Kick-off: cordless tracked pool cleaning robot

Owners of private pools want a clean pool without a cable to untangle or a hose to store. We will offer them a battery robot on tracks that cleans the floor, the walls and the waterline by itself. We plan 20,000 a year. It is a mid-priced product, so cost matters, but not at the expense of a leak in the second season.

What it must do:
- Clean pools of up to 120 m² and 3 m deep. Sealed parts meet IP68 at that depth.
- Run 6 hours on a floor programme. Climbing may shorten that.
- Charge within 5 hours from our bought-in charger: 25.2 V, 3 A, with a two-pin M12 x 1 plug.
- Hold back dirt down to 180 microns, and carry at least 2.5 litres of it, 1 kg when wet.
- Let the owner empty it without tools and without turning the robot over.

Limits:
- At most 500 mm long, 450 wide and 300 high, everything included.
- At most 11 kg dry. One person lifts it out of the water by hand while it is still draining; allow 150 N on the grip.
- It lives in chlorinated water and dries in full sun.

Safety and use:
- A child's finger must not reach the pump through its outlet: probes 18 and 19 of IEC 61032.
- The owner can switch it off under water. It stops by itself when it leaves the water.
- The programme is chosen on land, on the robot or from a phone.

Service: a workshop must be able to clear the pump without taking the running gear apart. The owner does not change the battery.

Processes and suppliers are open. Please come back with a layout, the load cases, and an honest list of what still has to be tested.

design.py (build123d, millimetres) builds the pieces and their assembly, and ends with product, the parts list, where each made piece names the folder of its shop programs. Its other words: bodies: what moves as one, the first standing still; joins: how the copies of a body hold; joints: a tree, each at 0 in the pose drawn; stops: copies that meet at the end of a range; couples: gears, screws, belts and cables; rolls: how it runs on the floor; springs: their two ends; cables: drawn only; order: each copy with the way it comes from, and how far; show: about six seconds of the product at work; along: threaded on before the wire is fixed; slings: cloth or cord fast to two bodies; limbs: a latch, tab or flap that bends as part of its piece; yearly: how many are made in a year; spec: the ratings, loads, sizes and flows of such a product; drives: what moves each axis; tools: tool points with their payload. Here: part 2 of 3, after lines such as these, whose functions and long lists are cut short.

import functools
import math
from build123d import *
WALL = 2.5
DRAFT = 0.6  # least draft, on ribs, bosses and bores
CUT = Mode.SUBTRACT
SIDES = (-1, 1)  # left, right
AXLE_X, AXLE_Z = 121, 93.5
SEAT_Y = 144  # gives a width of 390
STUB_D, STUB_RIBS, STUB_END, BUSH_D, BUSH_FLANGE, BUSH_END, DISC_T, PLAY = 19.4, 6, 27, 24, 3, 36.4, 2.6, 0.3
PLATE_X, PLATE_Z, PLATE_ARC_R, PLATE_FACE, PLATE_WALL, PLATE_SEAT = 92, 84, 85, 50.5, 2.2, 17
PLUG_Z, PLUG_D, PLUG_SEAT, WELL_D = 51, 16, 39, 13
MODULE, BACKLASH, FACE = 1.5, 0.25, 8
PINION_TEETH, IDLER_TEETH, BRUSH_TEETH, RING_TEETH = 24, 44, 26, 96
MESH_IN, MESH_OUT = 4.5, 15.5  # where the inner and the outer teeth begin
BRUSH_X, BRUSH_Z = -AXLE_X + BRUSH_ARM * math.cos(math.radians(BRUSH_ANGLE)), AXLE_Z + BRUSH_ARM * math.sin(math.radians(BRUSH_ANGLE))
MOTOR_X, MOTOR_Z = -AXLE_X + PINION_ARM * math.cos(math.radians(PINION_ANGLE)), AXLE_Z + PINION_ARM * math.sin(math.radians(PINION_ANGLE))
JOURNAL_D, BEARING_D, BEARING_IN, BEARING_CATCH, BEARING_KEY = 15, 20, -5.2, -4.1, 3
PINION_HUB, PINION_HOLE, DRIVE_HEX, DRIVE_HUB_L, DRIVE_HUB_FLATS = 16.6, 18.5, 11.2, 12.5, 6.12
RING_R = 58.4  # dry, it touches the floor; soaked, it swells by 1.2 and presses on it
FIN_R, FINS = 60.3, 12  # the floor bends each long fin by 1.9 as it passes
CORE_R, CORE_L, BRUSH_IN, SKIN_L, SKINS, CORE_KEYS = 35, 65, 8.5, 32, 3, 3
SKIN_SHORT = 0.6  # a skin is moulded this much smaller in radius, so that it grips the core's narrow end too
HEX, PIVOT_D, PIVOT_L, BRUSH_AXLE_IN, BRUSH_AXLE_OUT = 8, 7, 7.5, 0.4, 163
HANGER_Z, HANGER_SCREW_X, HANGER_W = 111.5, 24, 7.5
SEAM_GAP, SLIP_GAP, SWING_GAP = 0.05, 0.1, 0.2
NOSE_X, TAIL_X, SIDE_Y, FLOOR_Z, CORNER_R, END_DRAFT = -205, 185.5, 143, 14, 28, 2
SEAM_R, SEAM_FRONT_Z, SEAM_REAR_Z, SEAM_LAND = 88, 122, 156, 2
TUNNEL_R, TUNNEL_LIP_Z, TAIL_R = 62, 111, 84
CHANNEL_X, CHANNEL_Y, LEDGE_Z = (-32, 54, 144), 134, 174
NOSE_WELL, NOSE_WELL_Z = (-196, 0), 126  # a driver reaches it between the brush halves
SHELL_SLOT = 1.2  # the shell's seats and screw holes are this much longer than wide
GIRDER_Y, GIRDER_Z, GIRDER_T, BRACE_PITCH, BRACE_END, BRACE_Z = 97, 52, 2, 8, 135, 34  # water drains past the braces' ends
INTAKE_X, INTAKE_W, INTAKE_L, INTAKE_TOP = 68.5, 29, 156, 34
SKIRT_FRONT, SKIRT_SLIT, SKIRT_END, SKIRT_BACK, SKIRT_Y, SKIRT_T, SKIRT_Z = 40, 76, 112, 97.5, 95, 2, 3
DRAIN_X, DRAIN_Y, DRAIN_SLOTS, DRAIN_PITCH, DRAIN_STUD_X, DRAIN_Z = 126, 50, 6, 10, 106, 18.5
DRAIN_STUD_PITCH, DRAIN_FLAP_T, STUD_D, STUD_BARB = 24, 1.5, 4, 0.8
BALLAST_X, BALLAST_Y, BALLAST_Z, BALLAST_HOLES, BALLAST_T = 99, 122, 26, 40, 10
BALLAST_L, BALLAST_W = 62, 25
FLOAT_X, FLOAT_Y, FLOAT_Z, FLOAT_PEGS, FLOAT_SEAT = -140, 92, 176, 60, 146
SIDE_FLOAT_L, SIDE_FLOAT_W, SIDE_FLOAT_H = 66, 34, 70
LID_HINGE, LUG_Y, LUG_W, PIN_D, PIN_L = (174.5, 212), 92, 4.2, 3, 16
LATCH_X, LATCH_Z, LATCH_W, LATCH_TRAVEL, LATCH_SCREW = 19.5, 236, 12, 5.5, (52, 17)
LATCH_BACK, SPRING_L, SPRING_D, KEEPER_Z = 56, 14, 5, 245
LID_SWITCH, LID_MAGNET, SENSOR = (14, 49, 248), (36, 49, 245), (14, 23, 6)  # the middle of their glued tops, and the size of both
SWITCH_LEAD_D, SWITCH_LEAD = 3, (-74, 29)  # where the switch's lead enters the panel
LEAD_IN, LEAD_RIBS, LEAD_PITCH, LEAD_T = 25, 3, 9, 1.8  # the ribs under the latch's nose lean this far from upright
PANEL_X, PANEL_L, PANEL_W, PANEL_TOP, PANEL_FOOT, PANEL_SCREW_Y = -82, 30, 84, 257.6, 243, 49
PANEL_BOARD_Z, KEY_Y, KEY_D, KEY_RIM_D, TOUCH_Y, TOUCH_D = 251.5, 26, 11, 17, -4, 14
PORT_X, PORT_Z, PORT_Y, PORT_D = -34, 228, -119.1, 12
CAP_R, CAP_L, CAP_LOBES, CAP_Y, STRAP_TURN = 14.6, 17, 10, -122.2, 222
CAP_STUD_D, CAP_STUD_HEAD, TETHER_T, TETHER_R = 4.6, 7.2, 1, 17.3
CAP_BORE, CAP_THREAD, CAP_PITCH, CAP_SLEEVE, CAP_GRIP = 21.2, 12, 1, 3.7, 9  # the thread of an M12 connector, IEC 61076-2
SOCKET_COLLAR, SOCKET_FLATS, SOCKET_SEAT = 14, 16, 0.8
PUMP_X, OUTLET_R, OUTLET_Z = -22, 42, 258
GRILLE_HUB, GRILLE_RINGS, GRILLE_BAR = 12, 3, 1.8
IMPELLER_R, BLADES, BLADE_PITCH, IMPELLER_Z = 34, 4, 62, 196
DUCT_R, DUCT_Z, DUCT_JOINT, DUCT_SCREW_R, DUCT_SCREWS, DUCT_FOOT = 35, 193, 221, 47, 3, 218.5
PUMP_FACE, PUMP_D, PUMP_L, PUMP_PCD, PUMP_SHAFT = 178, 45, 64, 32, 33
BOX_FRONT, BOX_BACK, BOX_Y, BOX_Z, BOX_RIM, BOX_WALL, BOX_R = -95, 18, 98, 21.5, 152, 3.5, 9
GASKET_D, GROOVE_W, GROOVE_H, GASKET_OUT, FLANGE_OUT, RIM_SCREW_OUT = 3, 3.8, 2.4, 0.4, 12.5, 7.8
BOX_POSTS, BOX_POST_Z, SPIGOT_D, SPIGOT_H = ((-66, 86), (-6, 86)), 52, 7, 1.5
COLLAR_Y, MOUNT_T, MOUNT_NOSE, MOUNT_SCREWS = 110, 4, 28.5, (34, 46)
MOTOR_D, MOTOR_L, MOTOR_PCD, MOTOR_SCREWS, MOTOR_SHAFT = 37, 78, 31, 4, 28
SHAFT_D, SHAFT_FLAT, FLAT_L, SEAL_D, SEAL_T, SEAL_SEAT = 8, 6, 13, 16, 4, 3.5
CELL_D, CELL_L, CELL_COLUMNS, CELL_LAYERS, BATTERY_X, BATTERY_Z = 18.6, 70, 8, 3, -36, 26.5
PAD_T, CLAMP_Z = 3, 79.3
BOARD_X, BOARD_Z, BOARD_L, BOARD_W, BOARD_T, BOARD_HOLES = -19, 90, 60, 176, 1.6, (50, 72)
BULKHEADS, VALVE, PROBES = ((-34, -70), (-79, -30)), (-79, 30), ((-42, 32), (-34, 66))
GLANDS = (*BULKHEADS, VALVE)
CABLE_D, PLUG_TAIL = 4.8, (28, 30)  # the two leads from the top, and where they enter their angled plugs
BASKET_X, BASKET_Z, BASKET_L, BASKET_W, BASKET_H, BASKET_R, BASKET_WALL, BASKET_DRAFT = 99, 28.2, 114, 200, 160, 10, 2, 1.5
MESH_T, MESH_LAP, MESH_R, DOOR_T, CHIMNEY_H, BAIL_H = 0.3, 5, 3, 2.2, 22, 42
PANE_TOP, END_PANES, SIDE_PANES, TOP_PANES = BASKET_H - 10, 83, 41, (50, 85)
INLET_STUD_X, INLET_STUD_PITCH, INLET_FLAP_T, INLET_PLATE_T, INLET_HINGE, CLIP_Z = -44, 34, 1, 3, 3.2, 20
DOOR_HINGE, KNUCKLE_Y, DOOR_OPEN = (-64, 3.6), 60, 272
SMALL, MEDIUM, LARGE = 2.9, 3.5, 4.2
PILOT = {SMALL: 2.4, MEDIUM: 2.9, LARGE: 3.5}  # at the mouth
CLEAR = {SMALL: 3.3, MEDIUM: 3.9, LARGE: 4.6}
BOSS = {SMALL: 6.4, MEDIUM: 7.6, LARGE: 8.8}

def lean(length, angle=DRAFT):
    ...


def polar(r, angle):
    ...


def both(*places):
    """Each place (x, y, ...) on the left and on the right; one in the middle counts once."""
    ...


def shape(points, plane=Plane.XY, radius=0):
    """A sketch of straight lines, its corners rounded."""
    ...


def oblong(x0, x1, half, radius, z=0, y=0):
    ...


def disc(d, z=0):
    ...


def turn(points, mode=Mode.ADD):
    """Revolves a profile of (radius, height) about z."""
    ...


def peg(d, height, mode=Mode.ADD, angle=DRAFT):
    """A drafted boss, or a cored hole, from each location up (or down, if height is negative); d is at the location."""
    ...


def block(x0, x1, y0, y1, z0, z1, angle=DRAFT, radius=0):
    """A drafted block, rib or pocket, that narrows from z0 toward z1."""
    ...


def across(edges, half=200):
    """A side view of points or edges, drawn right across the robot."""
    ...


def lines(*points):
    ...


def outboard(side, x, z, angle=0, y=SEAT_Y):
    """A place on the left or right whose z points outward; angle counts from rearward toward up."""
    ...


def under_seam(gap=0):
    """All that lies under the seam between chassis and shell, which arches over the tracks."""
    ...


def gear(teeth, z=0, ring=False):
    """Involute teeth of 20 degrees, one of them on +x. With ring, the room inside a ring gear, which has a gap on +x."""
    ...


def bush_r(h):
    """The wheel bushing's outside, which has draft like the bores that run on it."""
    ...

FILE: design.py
def make_wheel_bushing():
    """Slides onto the ribbed stub of the chassis; two lugs between the ribs keep it from turning"""
    bore = lambda h: STUB_D / 2 + 0.1 - lean(h)
    with BuildPart() as bushing:
        turn([(bore(0) + 0.5, 0), (16, 0), (16, BUSH_FLANGE), (bush_r(BUSH_FLANGE), BUSH_FLANGE), (bush_r(BUSH_END), BUSH_END - 0.5),
              (bush_r(BUSH_END) - 0.5, BUSH_END), (bore(STUB_END - 1) + 0.11, BUSH_END), (bore(STUB_END - 1), STUB_END - 1), (bore(0.5), 0.5)])
        for side in SIDES:
            add(block(-3, 3, side * (STUB_D / 2 - 1.8), side * (STUB_D / 2 + 0.8), STUB_END - 1, 2))
    return bushing.part


def make_wheel_retainer():
    """Screwed to the stub's end; it carries the bushing's outer end and keeps the wheel on"""
    spigot = STUB_D / 2 - 0.12
    with BuildPart() as retainer:
        turn([(CLEAR[LARGE] / 2, STUB_END), (spigot - 0.6, STUB_END), (spigot - 0.1, STUB_END + 0.5), (spigot, BUSH_END), (15, BUSH_END), (15, BUSH_END + DISC_T),
              (spigot - 2.3, BUSH_END + DISC_T), (spigot - 2.6, STUB_END + DISC_T), (CLEAR[LARGE] / 2, STUB_END + DISC_T)])
        with Locations(*((*polar(7, a), STUB_END) for a in (30, 210))):
            peg(3, -3)
    return retainer.part


def gear_wheel(teeth, hub_d, face=FACE):
    """A moulded gear of the inner mesh: a toothed rim on a web."""
    rim, web = MODULE * (teeth / 2 - 1.25) - 2.4, MESH_IN + face / 2
    extrude(gear(teeth, MESH_IN), face, dir=(0, 0, 1))
    for way, end in ((-1, MESH_IN), (1, MESH_IN + face)):
        turn([(hub_d / 2, end), (hub_d / 2 + 0.1, web + way * WALL / 2), (rim - 0.1, web + way * WALL / 2), (rim, end)], CUT)


def make_idler():
    """Runs loose on the front wheel's bushing"""
    low, high, bore = BUSH_FLANGE + PLAY, MESH_IN + FACE + 0.5, bush_r(BUSH_FLANGE) + PLAY / 2
    with BuildPart() as idler:
        gear_wheel(IDLER_TEETH, 29.4, FACE - 0.5)
        with Locations((0, 0, low)):
            peg(29.4, high - low, angle=0)
        turn([(0, low), (bore + 0.5, low), (bore, low + 0.5), (bore - 0.09, high), (0, high)], CUT)
    return idler.part


def keyed_hole(section, mouth, floor, land=6):
    """Cuts a hole that fits on a short land at its floor, and has draft from there to its mouth."""
    fit = floor + math.copysign(land, mouth - floor)
    loft([section(2 * lean(abs(mouth - fit)), mouth), section(0, fit), section(0, floor)], ruled=True, mode=CUT)


def flatted(more, z, flats=None):
    """The hole for a motor's 8 mm shaft with its two flats. Steel doesn't give, and takes a width of its own across them."""
    play = 0.04 + more
    half = (flats or SHAFT_FLAT + play) / 2
    return (disc(SHAFT_D + play, z) & oblong(-half, half, SHAFT_D, 0, z)).face()


def hex_seat(more, z):
    return hexagon(HEX - 0.06 + more, z)


PINION_IN = COLLAR_Y + MOTOR_SHAFT - FLAT_L - SEAT_Y
PINION_FLOOR = PINION_IN + FLAT_L


def pinion_r(h):
    """The pinion's hub, which has draft like the nose of the motor mount that it runs in."""
    return PINION_HUB / 2 - lean(MESH_IN - h)


def make_pinion():
    """Its long hub passes free through the chassis wall and holds the steel drive hub"""
    top = MESH_IN + FACE
    with BuildPart() as pinion:
        gear_wheel(PINION_TEETH, PINION_HUB)
        turn([(0, PINION_IN), (pinion_r(PINION_IN) - 0.4, PINION_IN), (pinion_r(PINION_IN + 0.4), PINION_IN + 0.4), (PINION_HUB / 2, MESH_IN), (0, MESH_IN)])
        turn([(0, PINION_IN), (2.2, PINION_IN), (2.2, PINION_FLOOR + WALL), (5.3, PINION_FLOOR + WALL), (5.6, top), (0, top)], CUT)
        keyed_hole(lambda more, z: hexagon(DRIVE_HEX - 0.06 + more, z), PINION_IN, PINION_FLOOR, land=7.5)
        with Locations((0, 0, PINION_IN)):
            peg(DRIVE_HEX + 1.6, 0.8, CUT, 44)
    return pinion.part


def make_drive_hub():
    """Takes the torque from the shaft's flats (48 MPa at peak) and spreads it over a hexagon in the pinion (11 MPa)"""
    with BuildPart() as hub:
        extrude(hexagon(DRIVE_HEX) - flatted(0, 0, DRIVE_HUB_FLATS), DRIVE_HUB_L, dir=(0, 0, 1))
    return hub.part


def hexagon(across_flats, z=0):
    return shape([polar(across_flats / math.sqrt(3), 60 * k) for k in range(6)], Plane.XY.offset(z))


def make_brush_gear():
    """Two rows of teeth, for the idler and for the wheel's ring; its hub is the brush's outer journal"""
    low, top, rim = BRUSH_IN + 2 * CORE_L - SEAT_Y, MESH_OUT + FACE, MODULE * (BRUSH_TEETH / 2 - 1.25) - 2.4
    middle, hub = (MESH_IN + FACE + MESH_OUT) / 2, JOURNAL_D / 2
    with BuildPart() as part:
        for z in (MESH_IN + 0.5, MESH_OUT - 0.5):
            extrude(gear(BRUSH_TEETH, z), FACE, dir=(0, 0, 1))
        with Locations((0, 0, middle)):
            for way in SIDES:
                peg(MODULE * (BRUSH_TEETH + 3), way, angle=10)
        turn([(0, MESH_IN), (rim, MESH_IN), (rim - 0.15, middle - 1.2), (0, middle - 1.2)], CUT)
        turn([(0, top), (rim, top), (rim - 0.15, middle + 1.2), (0, middle + 1.2)], CUT)
        turn([(0, low), (hub - 0.6, low), (hub - 0.1, low + 0.5), (hub, BUSH_FLANGE + 0.8), (hub + 1, BUSH_FLANGE + 0.8), (hub + 1.1, middle), (hub - 0.4, middle),
              (hub - 0.5, top - 1), (0, top - 1)])
        keyed_hole(hex_seat, low, BRUSH_AXLE_OUT - SEAT_Y)
        with Locations((0, 0, top)):
            peg(5, -6, CUT, 0)
    return part.part


def make_brush_bearing():
    """Snaps into the cheek of the chassis with a ring barb; a key keeps it from turning"""
    bore, seat, top = JOURNAL_D / 2 + PLAY / 2, BEARING_D / 2 - 0.02, BUSH_FLANGE + 0.5
    with BuildPart() as bearing:
        turn([(bore, BEARING_IN), (seat - 0.2, BEARING_IN), (seat + 0.35, BEARING_CATCH - 0.15), (seat + 0.35, BEARING_CATCH), (seat, BEARING_CATCH), (seat, 1),
              (12.5, 1), (12.5, top), (bore + 0.5, top), (bore, top - 0.5)])
        add(block(seat - 1, 12.2, -BEARING_KEY / 2, BEARING_KEY / 2, 1, -0.8, 0))
    return bearing.part


def make_brush_axle():
    """Hexagon bar with a pivot for the hanger; z counts from the robot's middle"""
    shoulder_z, corner = BRUSH_AXLE_IN + PIVOT_L, HEX / math.sqrt(3) + 0.1
    with BuildPart() as axle:
        extrude(hexagon(HEX, BRUSH_AXLE_IN), BRUSH_AXLE_OUT - BRUSH_AXLE_IN, dir=(0, 0, 1))
        turn([(0, BRUSH_AXLE_IN), (PIVOT_D / 2 - 0.5, BRUSH_AXLE_IN), (PIVOT_D / 2, BRUSH_AXLE_IN + 0.5), (PIVOT_D / 2, shoulder_z), (HEX / 2 - 0.1, shoulder_z),
              (corner, shoulder_z + corner - HEX / 2 + 0.1), (corner, BRUSH_AXLE_OUT - 1), (corner - 1, BRUSH_AXLE_OUT), (0, BRUSH_AXLE_OUT)], Mode.INTERSECT)
    return axle.part


def make_brush_core():
    """A cup; two of them, mouth to mouth, make the core of a brush half"""
    small = CORE_R - lean(CORE_L)
    with BuildPart() as core:
        turn([(0, 0), (small - 1, 0), (small, 1), (CORE_R, CORE_L), (CORE_R - 2, CORE_L), (small - 2, WALL), (7, WALL), (6.8, 18), (0, 18)])
        with PolarLocations(0, CORE_KEYS):
            add(block(small - 1, CORE_R + 1.3, -1.7, 1.7, CORE_L, WALL) - Solid.make_cone(small - 1, CORE_R - 1, CORE_L))
            add(block(6, small - 1, -0.9, 0.9, WALL, 15))
        keyed_hole(hex_seat, 18, 0)
        with PolarLocations(20, CORE_KEYS, 180 / CORE_KEYS):
            peg(16, WALL, CUT, 0)
    return core.part


def make_brush_skin():
    """A soft sleeve of fins, stretched over the core and keyed to it. Short fins between the long ones take over as those wear."""
    free_r = CORE_R - SKIN_SHORT
    bore, back = free_r - 0.7, free_r + 3
    with BuildPart() as skin:
        with BuildSketch():
            Circle(back)
            for tip, angle in ((RING_R - SKIN_SHORT, 0), (FIN_R - SKIN_SHORT, 180 / FINS)):
                with PolarLocations(0, FINS, angle):
                    Polygon((back - 1, -1.3), (tip, -0.7), (tip, 0.7), (back - 1, 1.3), align=None)
            Circle(bore, mode=CUT)
            with PolarLocations(free_r, CORE_KEYS):
                Rectangle(2.8, 3.4, mode=CUT)
        extrude(amount=SKIN_L)
    return skin.part


def make_grip_ring():
    with BuildPart() as ring:
        with BuildSketch():
            Circle(RING_R)
            Circle(CORE_R - 1, mode=CUT)
        extrude(amount=SKIN_L)
    return ring.part


def make_brush_hanger():
    """The support between the brush halves; its z is the brush's axis"""
    top = HANGER_Z - BRUSH_Z
    with BuildPart() as hanger:
        extrude(shape([(-6, 0), (6, 0), (17, top - 1), (-17, top - 1)]), 1.5, both=True)
        for way in SIDES:
            add(block(-HANGER_SCREW_X - 5, HANGER_SCREW_X + 5, top - 3, top, 0, way * HANGER_W))
            peg(13, way * HANGER_W)
        Cylinder(PIVOT_D / 2 + PLAY / 2, 20, mode=CUT)
        with Locations(*((way * HANGER_SCREW_X, top, 0) for way in SIDES)):
            Cylinder(CLEAR[MEDIUM] / 2, 10, rotation=(90, 0, 0), mode=CUT)
    return hanger.part


# ---------------------------------------------------------------- Chassis


def tunnel(wall=0):
    """The room of the brush, open to the front and to the floor."""
    r, lip = TUNNEL_R + wall, TUNNEL_LIP_Z + wall
    front, back = (BRUSH_X - math.sqrt(r * r - (lip - BRUSH_Z) ** 2), lip), (BRUSH_X + polar(r, 2)[0], BRUSH_Z + polar(r, 2)[1])
    foot = (back[0] + lean(back[1], 2), 0)
    return across([Edge.make_three_point_arc(front, (BRUSH_X, BRUSH_Z + r), back), *lines(back, foot, (-230, 0), (-230, lip), front)])


def channel(x, side, wall=0):
    """A groove in the side wall, through which a driver reaches the shell's screw from below."""
    top = LEDGE_Z - (0 if wall else WALL + 1)
    half = 6 + wall + lean(LEDGE_Z - 5)
    return block(x - half, x + half, side * (CHANNEL_Y - half), side * 152, 5, top)


def side_wall(z):
    """The thickness of the side walls, which are upright outside and drafted inside."""
    return 2.2 + lean(AXLE_Z + SEAM_R - z)


def tub_plan(z, end_inset, side_inset):
    end = end_inset + lean(SEAM_REAR_Z - z, END_DRAFT)
    return oblong(NOSE_X + end, TAIL_X - end, SIDE_Y - side_inset, CORNER_R - end_inset, z)


@functools.cache
def tub(wall=0):
    """The chassis as a solid; with wall, the room in it."""
    r, floor = TAIL_R - wall, FLOOR_Z + wall
    heel = (AXLE_X + math.sqrt(r * r - (AXLE_Z - floor) ** 2), floor)
    arc = [heel, *((AXLE_X + u, AXLE_Z + v) for u, v in (polar(r, -45), polar(r, -10)))]
    with BuildPart() as body:
        loft([tub_plan(z, wall, side_wall(z) if wall else 0) for z in (10, 190 + wall)], ruled=True)
        add(across([Edge.make_three_point_arc(*arc), *lines(arc[2], (arc[2][0], 200), (-230, 200), (-230, floor), heel)]), mode=Mode.INTERSECT)
        add([tunnel(wall), *(channel(x, side, wall) for x in CHANNEL_X for side in SIDES)], mode=CUT)
        with Locations((*NOSE_WELL, NOSE_WELL_Z - (0 if wall else WALL + 1))):
            peg(10 + 2 * wall, -20, CUT, -DRAFT)
        with Locations(*both(*((x, y, BOX_Z - WALL + wall) for x, y in BOX_POSTS))):
            peg(9 + 2 * wall, -9, CUT, -2)
        for side in SIDES:
            add(block(DRAIN_STUD_X - 7 - wall, DRAIN_X + 17 + wall, side * (DRAIN_Y - 36 - wall), side * (DRAIN_Y + 36 + wall), DRAIN_Z + wall, 10, -3, 3 + wall), mode=CUT)
    return body.part


def between_cheeks():
    return block(-180, -90, -SIDE_Y + 2.4, SIDE_Y - 2.4, 10, 126)


def drain_studs():
    return [(DRAIN_STUD_X, DRAIN_Y + k * DRAIN_STUD_PITCH) for k in (-1, 0, 1)]


def skirt_studs():
    return [(SKIRT_FRONT + 6, SKIRT_Y - 6), (SKIRT_BACK - 6.5, SKIRT_Y - 6), (SKIRT_BACK - 6.5, 44), (SKIRT_BACK - 6.5, 0)]


def make_chassis():
    floor, basket_foot = FLOOR_Z + WALL, BASKET_Z - DOOR_T
    with BuildPart() as chassis:
        add(tub())
        # Cheeks beside the brush
        for side in SIDES:
            foot = [(-175.5, 125), (-174, 47), (-146, FLOOR_Z), (-94, FLOOR_Z), (-94, 125)]
            extrude(shape(foot, Plane.XZ.offset(-side * SIDE_Y)), 4, dir=(0, -side, 0))
        add(between_cheeks() & tunnel(), mode=CUT)
        # The land on which the shell's rim closes, with a slot over each front wheel
        add(Solid.make_loft([tub_plan(z, -SEAM_LAND, -SEAM_LAND).outer_wire() for z in (110, 185)], ruled=True) - under_seam(-WALL))
        for side in SIDES:
            add(block(-120, -98, side * (SIDE_Y + 1), side * (SIDE_Y + 4), AXLE_Z + SEAM_R - 1.75, AXLE_Z + SEAM_R - 0.75, 0), mode=CUT)
        add(tub(WALL), mode=CUT)
        add(under_seam(), mode=Mode.INTERSECT)
        # Ribbed stubs for the wheels, bearing bosses, posts for the side plates
        stubs = [outboard(side, x, AXLE_Z) for side in SIDES for x in (-AXLE_X, AXLE_X)]
        with Locations(*stubs):
            peg(34, -1.5, angle=0)
            peg(BOSS[LARGE] + 0.4, STUB_END)
            with PolarLocations(0, STUB_RIBS // 2, 0, 180):
                add(block(-STUB_D / 2 + 0.06, STUB_D / 2 - 0.06, -1.3, 1.3, 0, STUB_END))
        with Locations(*(at * Pos(0, 0, STUB_END) for at in stubs)):
            peg(PILOT[LARGE], -STUB_END + 1.5, CUT)
        for side in SIDES:
            with Locations(outboard(side, MOTOR_X, MOTOR_Z, y=SIDE_Y - 1)):
                peg(PINION_HOLE + 5, BUSH_FLANGE + 2.5)
            with Locations(outboard(side, BRUSH_X, BRUSH_Z, y=SIDE_Y - 1)):
                peg(BEARING_D + 5.5, 3)
            for x, z, d in ((MOTOR_X, MOTOR_Z, PINION_HOLE), (BRUSH_X, BRUSH_Z, BEARING_D)):
                with Locations(outboard(side, x, z, y=SIDE_Y - 5)):
                    peg(d, 12, CUT, 0)
            with Locations(outboard(side, BRUSH_X, BRUSH_Z)):
                add(block(0, BEARING_D, -BEARING_KEY / 2 - 0.15, BEARING_KEY / 2 + 0.15, SIDE_Y - SEAT_Y, 2, 0), mode=CUT)
        posts = [outboard(side, 0, AXLE_Z + way * PLUG_Z, y=SEAT_Y + PLATE_SEAT) for side in SIDES for way in SIDES]
        with Locations(*posts):
            peg(BOSS[LARGE], SIDE_Y - SEAT_Y - PLATE_SEAT - 1, angle=-1)
            peg(PILOT[LARGE], -PLATE_SEAT, CUT)
        # Seats and holes for the shell's bosses: slots that point at the pump, so that the top stays centred on the outlet however the two mouldings shrink
        for x, y, z in both(*((x, CHANNEL_Y, LEDGE_Z - 1) for x in CHANNEL_X), (*NOSE_WELL, NOSE_WELL_Z - 1)):
            for width, depth in ((BOSS[LARGE] + 0.4, 1), (CLEAR[LARGE], -WALL)):
                with BuildSketch(Plane.XY.offset(z)):
                    with Locations((x, y)):
                        SlotCenterToCenter(SHELL_SLOT, width, rotation=math.degrees(math.atan2(y, x - PUMP_X)))
                extrude(amount=depth, mode=CUT)
        # A girder on each side of the box and two braces at each of its posts keep the gear forces from rocking it on the floor
        for side in SIDES:
            add(block(BOX_FRONT - 5, BASKET_X - BASKET_L / 2, side * GIRDER_Y, side * (GIRDER_Y + GIRDER_T), floor - 0.5, GIRDER_Z) - tunnel(WALL / 2))
            crossing = side * (GIRDER_Y + GIRDER_T / 2)
            for x, y in BOX_POSTS:
                with Locations((x, 0)), GridLocations(BRACE_PITCH, 0, 2, 1):
                    for end, top in ((y + 4, BOX_Z - 0.5), (BRACE_END, BRACE_Z)):
                        add(block(-GIRDER_T / 2, GIRDER_T / 2, crossing, side * end, floor - 0.5, top))
        # Spigots and holes for the box's screws
        with Locations(*both((*BOX_POSTS[0], BOX_Z))):
            peg(SPIGOT_D, SPIGOT_H, angle=2)  # they locate the box under the motors
        with Locations(*both(*((x, y, BOX_Z + SPIGOT_H) for x, y in BOX_POSTS))):
            peg(CLEAR[MEDIUM], -WALL - SPIGOT_H, CUT, 0)
        # Intake with its collar, drain grids, holes for the studs of their flaps and of the skirt
        x0, x1, half = INTAKE_X - INTAKE_W / 2, INTAKE_X + INTAKE_W / 2, INTAKE_L / 2
        add(block(x0 - WALL, x1 + WALL, -half - WALL, half + WALL, floor, INTAKE_TOP, radius=4))
        add(block(x0 - 0.3, x1 + 0.3, -half - 0.3, half + 0.3, INTAKE_TOP, FLOOR_Z, radius=2), mode=CUT)
        with BuildSketch(Plane.XY.offset(DRAIN_Z)):
            with Locations(*both((DRAIN_X, DRAIN_Y))), GridLocations(0, DRAIN_PITCH, 1, DRAIN_SLOTS):
                SlotOverall(24, 6)
        extrude(amount=WALL, mode=CUT)
        with Locations(*both(*((x, y, DRAIN_Z) for x, y in drain_studs()), *((x, y, FLOOR_Z) for x, y in skirt_studs()))):
            peg(STUD_D, WALL, CUT, 0)
        # Ribs that carry and guide the basket
        ribs = []
        for side in SIDES:
            ribs.append(block(BASKET_X - BASKET_L / 2, BASKET_X + 48, side * 93, side * 95, floor - 0.5, basket_foot))
            for x in CHANNEL_X[1:]:
                rib = block(x - 1.3, x + 1.3, side * (BASKET_W / 2 + 0.1), side * (CHANNEL_Y - 8), floor - 0.5, 64)
                ribs.append(rib - Solid.extrude(shape([(side * 98, 50), (side * 110, 66), (side * 98, 66)], Plane.YZ.offset(x - 2)), (4, 0, 0)))
            ribs.append(block(BASKET_X - BASKET_L / 2 - 9, BASKET_X - BASKET_L / 2 - 0.1, side * 79, side * 81.4, floor - 0.5, 44))
            ribs.append(block(BASKET_X + BASKET_L / 2 + 0.1, TAIL_X, side * 79, side * 81.4, floor - 0.5, 56) & tub(WALL / 2))
        add(ribs)
        # Bosses for the brush hanger, the floats and the ballast
        with Locations(*((BRUSH_X + way * HANGER_SCREW_X, 0, HANGER_Z) for way in SIDES)):
            peg(BOSS[MEDIUM], 5, angle=-DRAFT)
        with Locations(*((BRUSH_X + way * HANGER_SCREW_X, 0, HANGER_Z + 15) for way in SIDES)):
            peg(BOSS[MEDIUM], -10.2, angle=-DRAFT)
            peg(PILOT[MEDIUM], -15, CUT)
        with BuildPart():
            with Locations(*both(*((FLOAT_X, FLOAT_Y + way * FLOAT_PEGS / 2, FLOAT_SEAT) for way in SIDES))):
                peg(8, -32, angle=-DRAFT)
                peg(4, -25, CUT)
            add(tunnel(WALL / 2), mode=CUT)
        with Locations(*both(*((BALLAST_X + way * BALLAST_HOLES / 2, BALLAST_Y, BALLAST_Z) for way in SIDES))):
            peg(BOSS[MEDIUM], floor - BALLAST_Z, angle=-DRAFT)
            peg(PILOT[MEDIUM], floor - BALLAST_Z - 0.5, CUT)
    return chassis.part


def flap_stud(grip):
    """A rubber stud that is pulled through a wall of that thickness, until its barb springs out behind it."""
    r = STUD_D / 2
    return Solid.revolve(shape([(0, 0), (r, 0), (r, grip), (r + STUD_BARB, grip), (r + STUD_BARB, grip + 0.5), (r - 0.8, grip + 3.5), (0, grip + 3.5)], Plane.XZ), 360, Axis.Z)


def make_drain_flap():
    with BuildPart() as flap:
        extrude(oblong(-5.5, DRAIN_X + 15.5 - DRAIN_STUD_X, 34, 3), DRAIN_FLAP_T, dir=(0, 0, 1))
        with Locations((0, 0, DRAIN_FLAP_T)), GridLocations(0, DRAIN_STUD_PITCH, 1, 3):
            add(flap_stud(WALL))
    return flap.part


def make_intake_skirt():
    """Soft lips behind and beside the intake, so that it draws along the floor from the brush. Its width is"""
    drop, lip = SKIRT_Z + SKIRT_T - FLOOR_Z, 1.8
    with BuildPart() as skirt:
        add([block(SKIRT_BACK - 11, SKIRT_BACK, -SKIRT_Y, SKIRT_Y, 0, SKIRT_T, 0), block(SKIRT_BACK - lip, SKIRT_BACK, -SKIRT_Y + 0.5, SKIRT_Y - 0.5, 0, drop, 2)])
        for side in SIDES:
            add(block(SKIRT_FRONT, SKIRT_END, side * (SKIRT_Y - 9.5), side * SKIRT_Y, 0, SKIRT_T, 0))
            for x0, x1 in ((SKIRT_FRONT, SKIRT_SLIT - 0.6), (SKIRT_SLIT + 0.6, SKIRT_END)):
                add(block(x0, x1, side * (SKIRT_Y - lip), side * SKIRT_Y, 0, drop, 2))
        with Locations(*both(*((x, y, SKIRT_T) for x, y in skirt_studs()))):
            add(flap_stud(WALL))
    return skirt.part


def make_ballast():
    with BuildPart() as ballast:
        add(block(-BALLAST_L / 2, BALLAST_L / 2, -BALLAST_W / 2, BALLAST_W / 2, 0, BALLAST_T, 0))
        with GridLocations(BALLAST_HOLES, 0, 2, 1):
            peg(4, BALLAST_T, CUT, 0)
    return ballast.part


def make_float():
    """Stands on two pegs over the brush tunnel, ahead of the centre of gravity, and steadies the robot on walls."""
    with BuildPart() as part:
        add(block(FLOAT_X - 35, FLOAT_X + 30, -45, 45, 112, FLOAT_Z, 2, 8))
        fillet(part.edges().group_by(Axis.Z)[-1], 4)
        add(tunnel(WALL + 0.6), mode=CUT)
        with Locations(*both((FLOAT_X, FLOAT_PEGS / 2, FLOAT_SEAT))):
            peg(7.6, -36, CUT, 0)
    return part.part


def make_side_float():
    """Glued high on the side wall. With the front floats it leaves 0.5 kg of wet weight, between the axles."""
    with BuildPart() as part:
        add(block(-SIDE_FLOAT_L / 2, SIDE_FLOAT_L / 2, -SIDE_FLOAT_W / 2, SIDE_FLOAT_W / 2, 0, -SIDE_FLOAT_H, radius=5))
    return part.part


# ---------------------------------------------------------------- Sealed box and pump


def box_outline(out, z):
    return oblong(BOX_FRONT - out, BOX_BACK + out, BOX_Y + out, BOX_R + out, z)


def box_body(wall=0):
    return block(BOX_FRONT + wall, BOX_BACK - wall, -BOX_Y + wall, BOX_Y - wall, BOX_RIM, BOX_Z + wall, 1, BOX_R - wall)


def rim_screws():
    """Four on each end, then those on the corners and the sides."""
    ends = [(x, y) for x in (BOX_FRONT - RIM_SCREW_OUT, BOX_BACK + RIM_SCREW_OUT) for y in (-60, -20, 20, 60)]
    out = polar(BOX_R + RIM_SCREW_OUT, 45)[0] - BOX_R
    return [*ends, *both((BOX_FRONT - out, BOX_Y + out), (BOX_BACK + out, BOX_Y + out), *((x, BOX_Y + RIM_SCREW_OUT) for x in (-43, -11)))]


def mount_screws():
    return [(u * MOUNT_SCREWS[0] / 2, v * MOUNT_SCREWS[1] / 2) for u in SIDES for v in SIDES]


FLANGE_Z = BOX_RIM - GROOVE_H - BOX_WALL


def make_box():
    collars = [outboard(side, MOTOR_X, MOTOR_Z, y=COLLAR_Y) for side in SIDES]
    with BuildPart() as box:
        add(box_body())
        # Flange with the gasket's groove and the screw bosses
        extrude(box_outline(FLANGE_OUT, FLANGE_Z), BOX_WALL, dir=(0, 0, 1))
        extrude(box_outline(GASKET_OUT + GROOVE_W / 2 + 2.2, BOX_RIM), GROOVE_H, dir=(0, 0, -1))
        extrude(box_outline(GASKET_OUT + GROOVE_W / 2, BOX_RIM) - box_outline(GASKET_OUT - GROOVE_W / 2, BOX_RIM), GROOVE_H, dir=(0, 0, -1), mode=CUT)
        with Locations(*((x, y, BOX_RIM) for x, y in rim_screws())):
            peg(BOSS[MEDIUM], -13)
        # Ribs against the water's pressure
        for x, y in ((x, y) for x in (BOX_FRONT - RIM_SCREW_OUT, BOX_BACK + RIM_SCREW_OUT) for y in (-76, -40, 0, 40, 76)):
            way = math.copysign(1, x)
            foot = 88 if way < 0 else 40
            wall_x = x - way * (RIM_SCREW_OUT + 3)
            rib = [(wall_x, FLANGE_Z + 1), (x - way * 2.5, FLANGE_Z + 1), (x - way * 3, BOX_RIM - 13), (wall_x, foot)]
            loft([shape([(u, y + side * (1.4 - lean(BOX_RIM - v)), v) for u, v in rib]) for side in SIDES], ruled=True)
        # Collars and bosses for the motor mounts
        with Locations(*collars):
            peg(MOTOR_D + 8.6, -20, angle=-DRAFT)
            with Locations(*mount_screws()):
                peg(BOSS[MEDIUM], -17, angle=-DRAFT)
        add(box_body(BOX_WALL), mode=CUT)
        with Locations(*collars):
            peg(MOTOR_D + 0.5, -24, CUT)  # its inner end centres the motor
            with Locations(*mount_screws()):
                peg(PILOT[MEDIUM], -13.6, CUT)
        with Locations(*((x, y, BOX_RIM) for x, y in rim_screws())):
            peg(PILOT[MEDIUM], -13, CUT)
        # Bed for the battery; posts for its clamp, and for the screws from the chassis
        floor = BOX_Z + BOX_WALL
        for y in (-60, -20, 20, 60):
            add(block(BOX_FRONT + 5, BOX_BACK - 5, y - 1.2, y + 1.2, floor, BATTERY_Z + 10))
        add(block(BATTERY_X - CELL_L / 2 - 0.3, BATTERY_X + CELL_L / 2 + 0.3, -70, 70, BATTERY_Z, 40, -2), mode=CUT)
        with Locations(*both(*((x, y, BOX_POST_Z) for x, y in BOX_POSTS))):
            peg(BOSS[MEDIUM], floor - BOX_POST_Z, angle=-DRAFT)
            peg(PILOT[MEDIUM], -14, CUT)
        with Locations(*both(*((x, y, BOX_Z) for x, y in BOX_POSTS))):
            peg(PILOT[MEDIUM], 13, CUT)
        # A hole and a slot for the spigots of the chassis
        with BuildSketch(Plane.XY.offset(BOX_Z)):
            left, right = both(BOX_POSTS[0])
            with Locations(left):
                Circle(SPIGOT_D / 2 + 0.05)
            with Locations(right):
                SlotCenterToCenter(1, SPIGOT_D + 0.1, rotation=90)
        extrude(amount=SPIGOT_H + 0.1, mode=CUT)
    return box.part

def make_box_gasket():
    with BuildPart() as gasket:
        path = box_outline(GASKET_OUT, 0).outer_wire()
        sweep(Plane(path @ 0, z_dir=path % 0) * disc(GASKET_D), path)
    return gasket.part


def duct_screws():
    return [(PUMP_X + u, v) for u, v in (polar(DUCT_SCREW_R, 60 + 360 * k / DUCT_SCREWS) for k in range(DUCT_SCREWS))]


def face_screws(pcd):
    return [polar(pcd / 2, 45 + 360 * k / MOTOR_SCREWS) for k in range(MOTOR_SCREWS)]


def seal_housing(pcd, lead_in=True):
    """On a plate whose inner face is at the location: two shaft seals, the motor's pilot, and its screws, each over an O-ring."""
    depth = SEAL_SEAT + 2 * SEAL_T
    peg(SEAL_D + 5.4, depth)
    peg(12.1, 2, CUT, 0)
    peg(SHAFT_D + 1, SEAL_SEAT, CUT, 0)
    with Locations((0, 0, depth)):
        peg(SEAL_D, -2 * SEAL_T, CUT)
        if lead_in:
            peg(SEAL_D + 1, -0.5, CUT, 44)
    with Locations(*((x, y, MOUNT_T) for x, y in face_screws(pcd))):
        peg(4.2, -MOUNT_T, CUT, 0)
        peg(6.6, -0.75, CUT, 0)


def make_box_cover():
    top, tower_r = BOX_RIM + BOX_WALL, PUMP_D / 2 + 0.8
    with BuildPart() as cover:
        extrude(box_outline(FLANGE_OUT, BOX_RIM), BOX_WALL, dir=(0, 0, 1))
        lip = lambda inset, angle: block(BOX_FRONT + inset, BOX_BACK - inset, -BOX_Y + inset, BOX_Y - inset, BOX_RIM, BOX_RIM - 4, angle, BOX_R - inset)
        add(lip(BOX_WALL + 0.3, 5) - lip(BOX_WALL + 2.6, -1))
        # Ribs across the short span, one of them between the water probes; the lanes are open at both ends, so no puddle stays
        for y in (-88, -52, -14, 14, 52, 88):
            add(block(BOX_FRONT, BOX_BACK, y - 1.2, y + 1.2, top, top + 8))
        # The tower in which the pump motor stands
        with Locations((PUMP_X, 0, PUMP_FACE + MOUNT_T)):
            peg(2 * (tower_r + BOX_WALL), top - PUMP_FACE - MOUNT_T, angle=-1)
        with Locations((PUMP_X, 0, PUMP_FACE)):
            peg(2 * tower_r, BOX_RIM - PUMP_FACE, CUT, -1)
            seal_housing(PUMP_PCD)
        # Hollow posts for the guide ring
        with Locations(*((x, y, DUCT_FOOT) for x, y in duct_screws())):
            peg(BOSS[MEDIUM], top - DUCT_FOOT, angle=-1.8)
            peg(PILOT[MEDIUM], -13, CUT)
        with Locations(*((x, y, BOX_RIM) for x, y in duct_screws())):
            peg(7.2, DUCT_FOOT - 15.5 - BOX_RIM, CUT, 1.6)
        with Locations(*((x, y, BOX_RIM) for x, y in rim_screws())):
            peg(CLEAR[MEDIUM], BOX_WALL, CUT, 0)
        # Holes for the M12 sockets, the relief valve and the water probes, each with a seat for its O-ring
        with Locations(*((x, y, top) for x, y in GLANDS)):
            peg(12.3, -BOX_WALL, CUT)
            peg(16, -1.15, CUT, 0)
        with Locations(*((x, y, top) for x, y in PROBES)):
            peg(4.2, -BOX_WALL, CUT, 0)
            peg(6.6, -0.75, CUT, 0)
    return cover.part


def make_motor_mount():
    """Motor, seals and the bearing of the pinion's hub are all centred by this one piece."""
    bore = lambda z: pinion_r(z + COLLAR_Y - SEAT_Y) + 0.1
    seals = SEAL_SEAT + 2 * SEAL_T
    with BuildPart() as mount:
        with BuildSketch():
            RectangleRounded(MOUNT_SCREWS[0] + 10, MOUNT_SCREWS[1] + 10, 5)
            Circle(25)
        extrude(amount=MOUNT_T)
        with Locations((0, 0, MOUNT_T)):
            peg(22.2, MOUNT_NOSE - MOUNT_T)
        seal_housing(MOTOR_PCD, lead_in=False)
        turn([(0, seals), (SEAL_D / 2, seals), (bore(seals + 1), seals + 1), (bore(MOUNT_NOSE - 0.5), MOUNT_NOSE - 0.5), (bore(MOUNT_NOSE) + 0.5, MOUNT_NOSE), (0, MOUNT_NOSE)], CUT)
        turn([(19.8, 0), (22.5, 0), (22.5, 1.5), (19.8, 1.5)], CUT)  # for an O-ring 40 x 2
        with Locations(*mount_screws()):
            peg(CLEAR[MEDIUM], MOUNT_T, CUT, 0)
    return mount.part


def board_screws():
    return both(*((BOARD_X + way * BOARD_HOLES[0] / 2, BOARD_HOLES[1] / 2) for way in SIDES))


def make_battery_clamp():
    """Holds the battery down and carries the main board."""
    inner, foot, x0, x1 = 79.6, BOX_POST_Z + WALL, BATTERY_X - CELL_L / 2 - 1, BOARD_X + BOARD_L / 2
    half = [(inner, CLAMP_Z), (inner + 0.4, BOX_POST_Z), (91, BOX_POST_Z), (91, foot), (inner + 2.6, foot), (inner + 2.2, CLAMP_Z + WALL)]
    with BuildPart() as clamp:
        extrude(shape([*half, *((-y, z) for y, z in half[::-1])], Plane.YZ.offset(x0 - 1)), x1 - x0 + 2, dir=(1, 0, 0))
        add(block(x0, x1, -95, 95, BOX_POST_Z, CLAMP_Z + 3), mode=Mode.INTERSECT)
        with Locations(*((x, y, BOARD_Z) for x, y in board_screws())):
            peg(BOSS[SMALL], CLAMP_Z + WALL - BOARD_Z, angle=-DRAFT)
            peg(PILOT[SMALL], CLAMP_Z - BOARD_Z, CUT)
        with Locations(*both(*((x, y, BOX_POST_Z) for x, y in BOX_POSTS))):
            peg(CLEAR[MEDIUM], WALL, CUT, 0)
        for x in (-58, -19):
            add(block(x - 0.9, x + 0.9, -inner, inner, CLAMP_Z + WALL, CLAMP_Z + WALL + (1.2 if x < -50 else 4)))
    return clamp.part


def make_battery_pad():
    with BuildPart() as pad:
        extrude(oblong(-CELL_L / 2, CELL_L / 2, 72, 4), PAD_T, dir=(0, 0, 1))
    return pad.part


def make_main_board():
    with BuildPart() as board:
        extrude(oblong(-BOARD_L / 2, BOARD_L / 2, BOARD_W / 2, 3), BOARD_T, dir=(0, 0, 1))
        with GridLocations(*BOARD_HOLES, 2, 2):
            peg(3.2, BOARD_T, CUT, 0)
    return board.part


BLADE_SWEEP, BLADE_MID = 0.7, 9  # tangent of half the angle that a blade covers; height of its middle


def blade(under=False):
    """One twisted blade of constant pitch; with under, all that lies below its middle."""
    rise = BLADE_PITCH * math.atan(BLADE_SWEEP) / math.tau
    sections = []
    for x in (6, 10, 15, 21, 28, IMPELLER_R + 1):
        w, t = x * BLADE_SWEEP, 1.7 - x / 50
        ends = [(-w, BLADE_MID + rise), (w, BLADE_MID - rise)]
        points = [*ends, (w, -30), (-w, -30)] if under else [*((y, z + t) for y, z in ends), *((y, z - t) for y, z in ends[::-1])]
        sections.append(shape(points, Plane.YZ.offset(x)).outer_wire())
    return Solid.make_loft(sections)


def make_impeller():
    seat, top = PUMP_FACE + PUMP_SHAFT - IMPELLER_Z, 22
    with BuildPart() as impeller:
        with PolarLocations(0, BLADES):
            add(blade())
        peg(2 * IMPELLER_R, top, Mode.INTERSECT, 0)
        turn([(0, 0), (12.2, 0), (12, top - 2), (10, top), (0, top)])
        turn([(6.6, 0), (10, 0), (9.6, top - 3), (6.9, top - 3)], CUT)
        turn([(0, 0), (7, 0), (7, seat - FLAT_L), (0, seat - FLAT_L)], CUT)
        turn([(0, 0), (2.2, 0), (2.2, seat + WALL), (4.4, seat + WALL), (4.6, top), (0, top)], CUT)
        keyed_hole(flatted, seat - FLAT_L, seat)
    return impeller.part


def duct_ears(z, thickness):
    with BuildSketch(Plane.XY.offset(z)) as ears:
        with PolarLocations(DUCT_SCREW_R - 2.5, DUCT_SCREWS, 60):
            SlotCenterToCenter(5, 12)
            with Locations((-5, 0)):
                Rectangle(8, 12)
        with PolarLocations(DUCT_SCREW_R, DUCT_SCREWS, 60):
            Circle(CLEAR[MEDIUM] / 2, mode=CUT)
        Circle(DUCT_R + 1, mode=CUT)
    extrude(ears.sketch, thickness)


def make_guide_ring():
    t = lean(DUCT_JOINT - DUCT_Z)
    with BuildPart() as ring:
        turn([(DUCT_R + 1.2, DUCT_Z), (DUCT_R + WALL - t, DUCT_Z), (DUCT_R + WALL, DUCT_JOINT), (DUCT_R + t, DUCT_JOINT), (DUCT_R, DUCT_Z + 2)])
        duct_ears(DUCT_FOOT - 1, DUCT_JOINT - DUCT_FOOT + 1)
        with Locations((0, 0, DUCT_FOOT)), PolarLocations(DUCT_SCREW_R, DUCT_SCREWS, 60):
            peg(BOSS[MEDIUM] + 0.3, -1, CUT, 0)
    return ring.part


def make_outlet_grille():
    """Its vanes take the swirl out of the jet. Its slots, 4.4 wide, stop probes 18 and 19 of IEC 61032."""
    top, t = OUTLET_Z - 0.5, lean(OUTLET_Z - DUCT_JOINT)
    with BuildPart() as grille:
        turn([(DUCT_R + t, DUCT_JOINT), (DUCT_R + WALL + t, DUCT_JOINT), (DUCT_R + WALL, top), (DUCT_R, top)])
        with PolarLocations(0, 9):
            add(block(10.5, DUCT_R + 1.2, -1.15, 1.15, top, DUCT_JOINT + 8, 0.9))
        turn([(0, top), (GRILLE_HUB, top), (GRILLE_HUB - 0.5, DUCT_JOINT + 4), (9.9, DUCT_JOINT + 4), (9.4, top - 2.2), (0, top - 2.2)])
        for k in range(1, GRILLE_RINGS + 1):
            r = GRILLE_HUB + k * (DUCT_R + GRILLE_BAR - GRILLE_HUB) / (GRILLE_RINGS + 1)
            turn([(r - GRILLE_BAR, top), (r, top), (r - 0.2, top - 7), (r - GRILLE_BAR + 0.2, top - 7)])
        duct_ears(DUCT_JOINT, WALL)
    return grille.part


# ---------------------------------------------------------------- Basket


def basket_body(inset=0):
    return block(-BASKET_L / 2 + inset, BASKET_L / 2 - inset, -BASKET_W / 2 + inset, BASKET_W / 2 - inset, 0, BASKET_H - inset, BASKET_DRAFT, BASKET_R - inset)


def basket_windows():
    """The panes of the frame, by the way that they face."""
    rows = ((CLIP_Z, 80), (86, PANE_TOP))
    ends = {way: [block(way * 45, way * 70, y - 18.5, y + 18.5, z0, z1, 0) for k in (-3, -1, 1, 3) for y in [k * (END_PANES - 18.5) / 3] for z0, z1 in rows] for way in SIDES}
    flanks = {way: [block(x - 19, x + 19, way * 88, way * 110, z0, z1, 0) for x in (19 - SIDE_PANES, SIDE_PANES - 19) for z0, z1 in rows] for way in SIDES}
    top = [block(x - 19, x + 19, side * TOP_PANES[0], side * TOP_PANES[1], BASKET_H - 4, BASKET_H + 1, 0) for x in (19 - SIDE_PANES, SIDE_PANES - 19) for side in SIDES]
    return ends, flanks, top


def bail(inset=0):
    top = BASKET_H + BAIL_H - inset
    outline = shape([(-45 + inset, BASKET_H), (45 - inset, BASKET_H), (37 - inset, top), (-37 + inset, top)], Plane.YZ.offset(-70 if inset else -8))
    return Solid.extrude(outline.fillet_2d(12 - inset, outline.vertices().group_by(Axis.Z)[-1]), (140 if inset else 16, 0, 0))


def hinge_lug(y0, y1, foot, x_in):
    x, z = DOOR_HINGE
    outline = Wire([Edge.make_three_point_arc((x - z, z), (x, 2 * z), (x + z, z)), *lines((x + z, z), (x_in, z), (x_in, foot), (x - z, foot), (x - z, z))]
                   if x_in > x + z else [Edge.make_three_point_arc((x - z, z), (x, 2 * z), (x + z, z)), *lines((x + z, z), (x + z, foot), (x - z, foot), (x - z, z))])
    return Solid.extrude(Plane.XZ.offset(-y0) * Face(outline), (0, y1 - y0, 0))


def make_basket_frame():
    ends, flanks, top = basket_windows()
    with BuildPart() as frame:
        add(basket_body())
        add([hinge_lug(side * (KNUCKLE_Y - 6), side * KNUCKLE_Y, 0, -BASKET_L / 2 + 1) for side in SIDES])
        add(block(BASKET_L / 2 - 1.5, BASKET_L / 2 + 1.6, -7, 7, 0, CLIP_Z - 2))  # ledge for the door's clip
        add([basket_body(BASKET_WALL), *ends[-1], *ends[1], *flanks[-1], *flanks[1], *top], mode=CUT)
        add((bail() - bail(3)) & block(-7, 7, -50, 50, BASKET_H - 1, BASKET_H + BAIL_H + 1, 1))
        with Locations(*(outboard(side, *DOOR_HINGE, y=KNUCKLE_Y) for side in SIDES)):
            peg(PIN_D - 0.06, -6, CUT, 0)
    return frame.part


def mesh_panel(length, width):
    """Woven polypropylene of 180 microns, cut flat and welded to the frame's inside all round its panes; drawn as a closed skin"""
    with BuildPart() as mesh:
        with BuildSketch():
            RectangleRounded(length + 2 * MESH_LAP, width + 2 * MESH_LAP, MESH_R)
        extrude(amount=MESH_T)
    return mesh.part


def make_basket_mesh():
    return mesh_panel(PANE_TOP - CLIP_Z, 2 * END_PANES)


def make_side_mesh():
    return mesh_panel(PANE_TOP - CLIP_Z, 2 * SIDE_PANES)


def make_top_mesh():
    return mesh_panel(2 * SIDE_PANES, TOP_PANES[1] - TOP_PANES[0])


def chimney(inset=0):
    """It slips over the collar of the intake."""
    x, out = INTAKE_X - BASKET_X, WALL + SWING_GAP + DOOR_T - inset
    return block(x - INTAKE_W / 2 - out, x + INTAKE_W / 2 + out, -INTAKE_L / 2 - out, INTAKE_L / 2 + out, -DOOR_T, CHIMNEY_H - inset, 1, 6 - inset)


def clip_window():
    return block(BASKET_L / 2 - 0.2, BASKET_L / 2 + 2.3, -6.4, 6.4, -DOOR_T, CLIP_Z - 1.9, 0)


def make_basket_door():
    """Its hinge stands off the frame, so that it swings right round and lies on the basket's wall."""
    rear, lip, x = BASKET_L / 2, BASKET_WALL + 0.5, INTAKE_X - BASKET_X
    wall = lambda inset, angle: block(-rear + inset, rear - inset, -BASKET_W / 2 + inset, BASKET_W / 2 - inset, 0, 5, angle, BASKET_R - inset)
    with BuildPart() as door:
        extrude(oblong(-rear, rear, BASKET_W / 2, BASKET_R), DOOR_T, dir=(0, 0, -1))
        add(wall(lip, 4) - wall(lip + 2, -1))
        add(chimney())
        add(chimney(DOOR_T), mode=CUT)
        with BuildSketch(Plane.XY.offset(CHIMNEY_H)):
            with Locations((x + 3.5, 0)), GridLocations(0, 50, 1, 3):
                RectangleRounded(INTAKE_W - 6, 47.5, 2)
        extrude(amount=-DOOR_T, mode=CUT)
        with Locations((INLET_STUD_X, 0, CHIMNEY_H)), GridLocations(0, INLET_STUD_PITCH, 1, 5):
            peg(STUD_D, -DOOR_T, CUT, 0)
        for side in SIDES:
            y0, y1 = side * (KNUCKLE_Y + 0.3), side * (KNUCKLE_Y + 6)
            add([hinge_lug(y0, y1, -DOOR_T, -BASKET_L), block(DOOR_HINGE[0] - DOOR_HINGE[1], -rear + 1, y0, y1 + side * 10, -DOOR_T, 0, 0)])
            with Locations(outboard(side, *DOOR_HINGE, y=KNUCKLE_Y)):
                peg(PIN_D + 0.25, 6, CUT, 0)
        # The clip: a springy tab whose barb catches the frame's ledge; the window under the barb lets the mould form it
        add([block(rear - 1, rear + 4, -11, 11, -DOOR_T, 0, 0), block(rear + 2, rear + 4, -11, 11, 0, CLIP_Z + 12)])
        extrude(shape([(rear + 2.4, CLIP_Z - 1.9), (rear + 0.1, CLIP_Z - 1.9), (rear + 0.1, CLIP_Z - 1.2), (rear + 2.4, CLIP_Z + 2.5)], Plane.XZ), 6, both=True)
        add(clip_window(), mode=CUT)
    return door.part


def make_inlet_flap():
    """A stiff plate on a thin hinge. It laps its seat by 4, and the water in a lifted robot sags it by 1."""
    with BuildPart() as flap:
        extrude(oblong(-5, 33, INTAKE_L / 2 + 1, 3), INLET_FLAP_T, dir=(0, 0, 1))
        add(block(INLET_HINGE + 1, 32.7, -INTAKE_L / 2 - 0.7, INTAKE_L / 2 + 0.7, INLET_FLAP_T, INLET_PLATE_T, 3, 2.7))
        with GridLocations(0, INLET_STUD_PITCH, 1, 5):
            add(flap_stud(DOOR_T).rotate(Axis.X, 180))
    return flap.part


# ---------------------------------------------------------------- Fittings of the top


def make_latch():
    """Slides under the lid; the thumb draws its nose from under the top cover's keeper"""
    deck, nose = LATCH_Z + WALL, KEEPER_Z - 0.3
    side_view = [(26, LATCH_Z), (LATCH_BACK, LATCH_Z), (LATCH_BACK, deck), (28.6, deck),
                 (28.4, nose), (LATCH_X, nose), (LATCH_X, nose - 0.8), (LATCH_X + 4, nose - 3.8), (25.9, nose - 3.8)]
    with BuildPart() as latch:
        extrude(shape(side_view, Plane.XZ), LATCH_W + 1, both=True)
        add(block(10, 70, -LATCH_W, LATCH_W, LATCH_Z, 260), mode=Mode.INTERSECT)
        # Steep ribs under the nose push the latch back as the lid is shut
        tip = nose - 0.8
        ramp = across([(LATCH_X, tip), (LATCH_X + lean(tip - LATCH_Z, LEAD_IN), LATCH_Z), (27, LATCH_Z), (27, tip)])
        with GridLocations(0, LEAD_PITCH, 1, LEAD_RIBS):
            add(block(10, 30, -LEAD_T / 2, LEAD_T / 2, tip, LATCH_Z) & ramp)
        add(block(34, 50, -LATCH_W + 2, LATCH_W - 2, deck, 252, radius=2.2) & across([(30, 230), (55, 230), (55, 248), (30, 251.6)]))
        add(block(36, 48, -LATCH_W + 4, LATCH_W - 4, LATCH_Z, 246.8), mode=CUT)
        for x in (38, 42, 46):
            add(block(x - 0.6, x + 0.6, -7, 7, 248, 252 - (x - 30) / 7))
        add(block(LATCH_BACK - 2.2, LATCH_BACK, -7, 7, deck, LATCH_Z + 6.5))
        add(block(LATCH_BACK - 1, LATCH_BACK + 4, -1.5, 1.5, LATCH_Z + 2.2, LATCH_Z + 4.2, 0))  # seat of the spring
    return latch.part


def make_latch_plate():
    with BuildPart() as plate:
        extrude(oblong(31, LATCH_BACK + SPRING_L + 2.2, LATCH_SCREW[1] + 5, 4), 2.4, dir=(0, 0, -1))
        with Locations(*both(LATCH_SCREW)):
            peg(CLEAR[SMALL], -2.4, CUT, 0)
    return plate.part


def make_latch_spring():
    with BuildPart() as spring:
        peg(SPRING_D, SPRING_L, angle=0)
        peg(SPRING_D - 1, SPRING_L, CUT, 0)
    return spring.part


def panel_body(inset=0):
    return block(-PANEL_L / 2 + inset, PANEL_L / 2 - inset, -PANEL_W / 2 + inset, PANEL_W / 2 - inset, PANEL_FOOT, PANEL_TOP - inset, 1, 8 - inset)


def make_touch_window():
    stop = PANEL_BOARD_Z + BOARD_T
    with BuildPart() as window:
        add(panel_body())
        fillet(window.edges().group_by(Axis.Z)[-1], 2)
        # Ears, and ledges for the board
        extrude(oblong(-5, 5, PANEL_SCREW_Y + 5, 4.5, PANEL_FOOT), 2, dir=(0, 0, 1))
        add(panel_body(2), mode=CUT)
        for side in SIDES:
            add(block(-4, 4, side * (PANEL_W / 2 - 4.5), side * (PANEL_W / 2 - 1.5), PANEL_TOP - 1.5, stop))
        with Locations(*both((0, PANEL_SCREW_Y, PANEL_FOOT))):
            peg(CLEAR[SMALL], 2, CUT, 0)
        # Hole for the power key, and a ring that centres its rim
        with Locations((0, KEY_Y, PANEL_TOP - 2)):
            peg(KEY_RIM_D + 2.6, -1.5)
            peg(KEY_RIM_D, -1.5, CUT, -1)
            peg(KEY_D + 0.2, 2, CUT, 0)
    return window.part


def make_power_key():
    """Works the board's switch, wet or dry; its z counts from the board. Its rim is squeezed by 15 % between board and window"""
    r, top = KEY_D / 2, PANEL_TOP - PANEL_BOARD_Z - BOARD_T
    rim = (top - 2) / 0.85
    with BuildPart() as key:
        turn([(0, 2), (1.6, 2), (1.8, 2.3), (r - 0.2, 2.3), (r, 0), (KEY_RIM_D / 2, 0), (KEY_RIM_D / 2, rim), (r - 0.9, rim), (r - 1.1, top), (0, top)])
    return key.part


PANEL_BOARD = (PANEL_L - 4.8, PANEL_W - 4.8, 6)


def make_panel_board():
    with BuildPart() as board:
        extrude(oblong(-PANEL_BOARD[0] / 2, PANEL_BOARD[0] / 2, PANEL_BOARD[1] / 2, PANEL_BOARD[2]), BOARD_T, dir=(0, 0, 1))
    return board.part


def make_potting():
    with BuildPart() as potting:
        add(panel_body(2) & block(-20, 20, -50, 50, PANEL_FOOT + 2, PANEL_BOARD_Z, 0))
        with Locations((BULKHEADS[1][0] - PANEL_X, BULKHEADS[1][1], PANEL_FOOT)):
            peg(CABLE_D + 0.1, 10, CUT, 0)
        with Locations((SWITCH_LEAD[0] - PANEL_X, SWITCH_LEAD[1], PANEL_FOOT)):
            peg(SWITCH_LEAD_D + 0.1, 10, CUT, 0)
    return potting.part


def make_port_cap():
    """Its z points outward. A sleeve inside it has the thread and stops on the socket's nut"""
    body, floor, bore, core = 12.8, CAP_L - WALL, CAP_BORE / 2, (CAP_THREAD - CAP_PITCH) / 2 - 0.1
    neck, head, under = CAP_STUD_D / 2, CAP_STUD_HEAD / 2, CAP_L + TETHER_T + 0.3
    with BuildPart() as cap:
        turn([(bore + 0.2, 0), (body + 0.1, 0), (body - 0.2, CAP_L - 0.8), (body - 0.8, CAP_L), (neck, CAP_L), (neck, under), (head, under), (head - 0.1, under + 0.7),
              (head - 0.9, under + 1.6), (1.6, under + 1.6), (1.3, under + 0.3), (0, under + 0.3), (0, floor), (core, floor), (core, CAP_SLEEVE + CAP_GRIP),
              (CAP_THREAD / 2, CAP_SLEEVE + CAP_GRIP), (CAP_THREAD / 2, CAP_SLEEVE), (8, CAP_SLEEVE), (8.15, floor), (bore, floor)])
        with PolarLocations(0, CAP_LOBES, 90):
            add(block(body - 1.5, CAP_R, -2.4, 2.4, 0, CAP_L - 2.5, 2, 1.2))
    return cap.part


def make_cap_tether():
    """One eye is squeezed under the socket's nut. The other is buttoned over the cap's stud, which turns in it; 40 of strap let the cap hang clear."""
    t, top, half, bend = TETHER_T, PORT_Y - CAP_Y + CAP_L + 0.15, 3, 2
    with BuildPart() as tether:
        with BuildSketch(Plane.XZ) as strap:
            Polygon((10, 0), (TETHER_R, 0), (TETHER_R, top + t), (10, top + t), (10, top), (TETHER_R - t, top), (TETHER_R - t, t), (10, t), align=None)
            for r, radius in ((TETHER_R, bend), (TETHER_R - t, bend - t)):
                fillet(strap.vertices().filter_by(lambda v: abs(v.X - r) < 0.01), radius)
        extrude(amount=half, both=True)
        for z, d, bore in ((0, 25, SOCKET_COLLAR), (top, 24.6, CAP_STUD_D + 0.3)):
            with Locations((0, 0, z)):
                peg(d, t, angle=0)
                peg(bore, t, CUT, 0)
    return tether.part


# ---------------------------------------------------------------- Bought parts


def pan_head(d, head, height, length, tip):
    with BuildPart() as screw:
        turn([(0, -length), (tip[0] / 2, -length), (d / 2, tip[1] - length), (d / 2, 0), (head / 2, 0), (head / 2, height * 0.55), (head * 0.33, height), (0, height)])
        with BuildSketch(Plane.XY.offset(height)):
            Rectangle(d, d / 5)
            Rectangle(d / 5, d)
        extrude(amount=-height * 0.55, mode=CUT)
    return screw.part


def make_tapping_screw(d, length):
    return pan_head(d, 1.9 * d, 0.83 * d, length, (d / 5, 0.8 * d))


def make_m4_screw(length):
    return pan_head(4, 8, 3.1, length, (3.1, 0.5))


def make_nut(d, across_flats, height):
    with BuildPart() as nut:
        extrude(hexagon(across_flats), height, dir=(0, 0, 1))
        peg(d, height, CUT, 0)
    return nut.part


def make_lock_nut():
    with BuildPart() as nut:
        add(make_nut(4, 7, 3.2))
        turn([(2, 3.2), (3.3, 3.2), (3.3, 4.5), (2.8, 5), (2, 5)])
    return nut.part


def make_pin(length):
    """The ridges beside its grooves, 3.2 across, are left out"""
    with BuildPart() as pin:
        peg(PIN_D, length, angle=0)
        chamfer(pin.edges().filter_by(GeomType.CIRCLE), 0.3)
        with PolarLocations(0, 3):
            add(block(PIN_D / 2 - 0.35, PIN_D, -0.15, 0.15, 0, length / 2, 0), mode=CUT)
    return pin.part


def make_o_ring(bore, cord):
    with BuildPart() as ring:
        Torus((bore + cord) / 2, cord / 2)
    return ring.part


def make_shaft_seal():
    with BuildPart() as seal:
        turn([(SHAFT_D / 2 + 0.4, 0), (SEAL_D / 2, 0), (SEAL_D / 2, SEAL_T), (SEAL_D / 2 - 1.2, SEAL_T), (SEAL_D / 2 - 1.2, 1.5), (SHAFT_D / 2 + 1.5, 1.5),
              (SHAFT_D / 2 + 1.2, SEAL_T - 0.8), (SHAFT_D / 2 - 0.15, SEAL_T - 1.2)])
    return seal.part


def make_bulkhead():
    """M12 connector, IEC 61076-2, with its leads potted into a stem of M12 x 1.5."""
    with BuildPart() as bulkhead:
        turn([(0, -8), (6, -8), (6, 13.6), (5.6, 14), (4.2, 14), (4.2, 6), (0, 6)])
        extrude(hexagon(18), 4, dir=(0, 0, 1))
    return bulkhead.part


def make_relief_valve():
    """Opens outward only, if a cell vents or the box's air expands; it is also the port of the leak test."""
    with BuildPart() as valve:
        turn([(0, -8), (6, -8), (6, 4), (7.5, 4), (7.5, 8), (6.5, 9), (0, 9)])
        extrude(hexagon(18), 4, dir=(0, 0, 1))
        with Locations((0, 0, -8)):
            peg(7, 10, CUT, 0)
    return valve.part


def make_touch_pad():
    """Conductive foam that carries the touch key's pad up to the window."""
    with BuildPart() as pad:
        peg(TOUCH_D, 3.4, angle=0)
    return pad.part


def make_lid_sensor():
    """The case of the lid's reed switch, and of its magnet; its z counts from the glued top."""
    length, width, height = SENSOR
    with BuildPart() as sensor:
        add(block(-length / 2, length / 2, -width / 2, width / 2, -height, 0, 0))
    return sensor.part
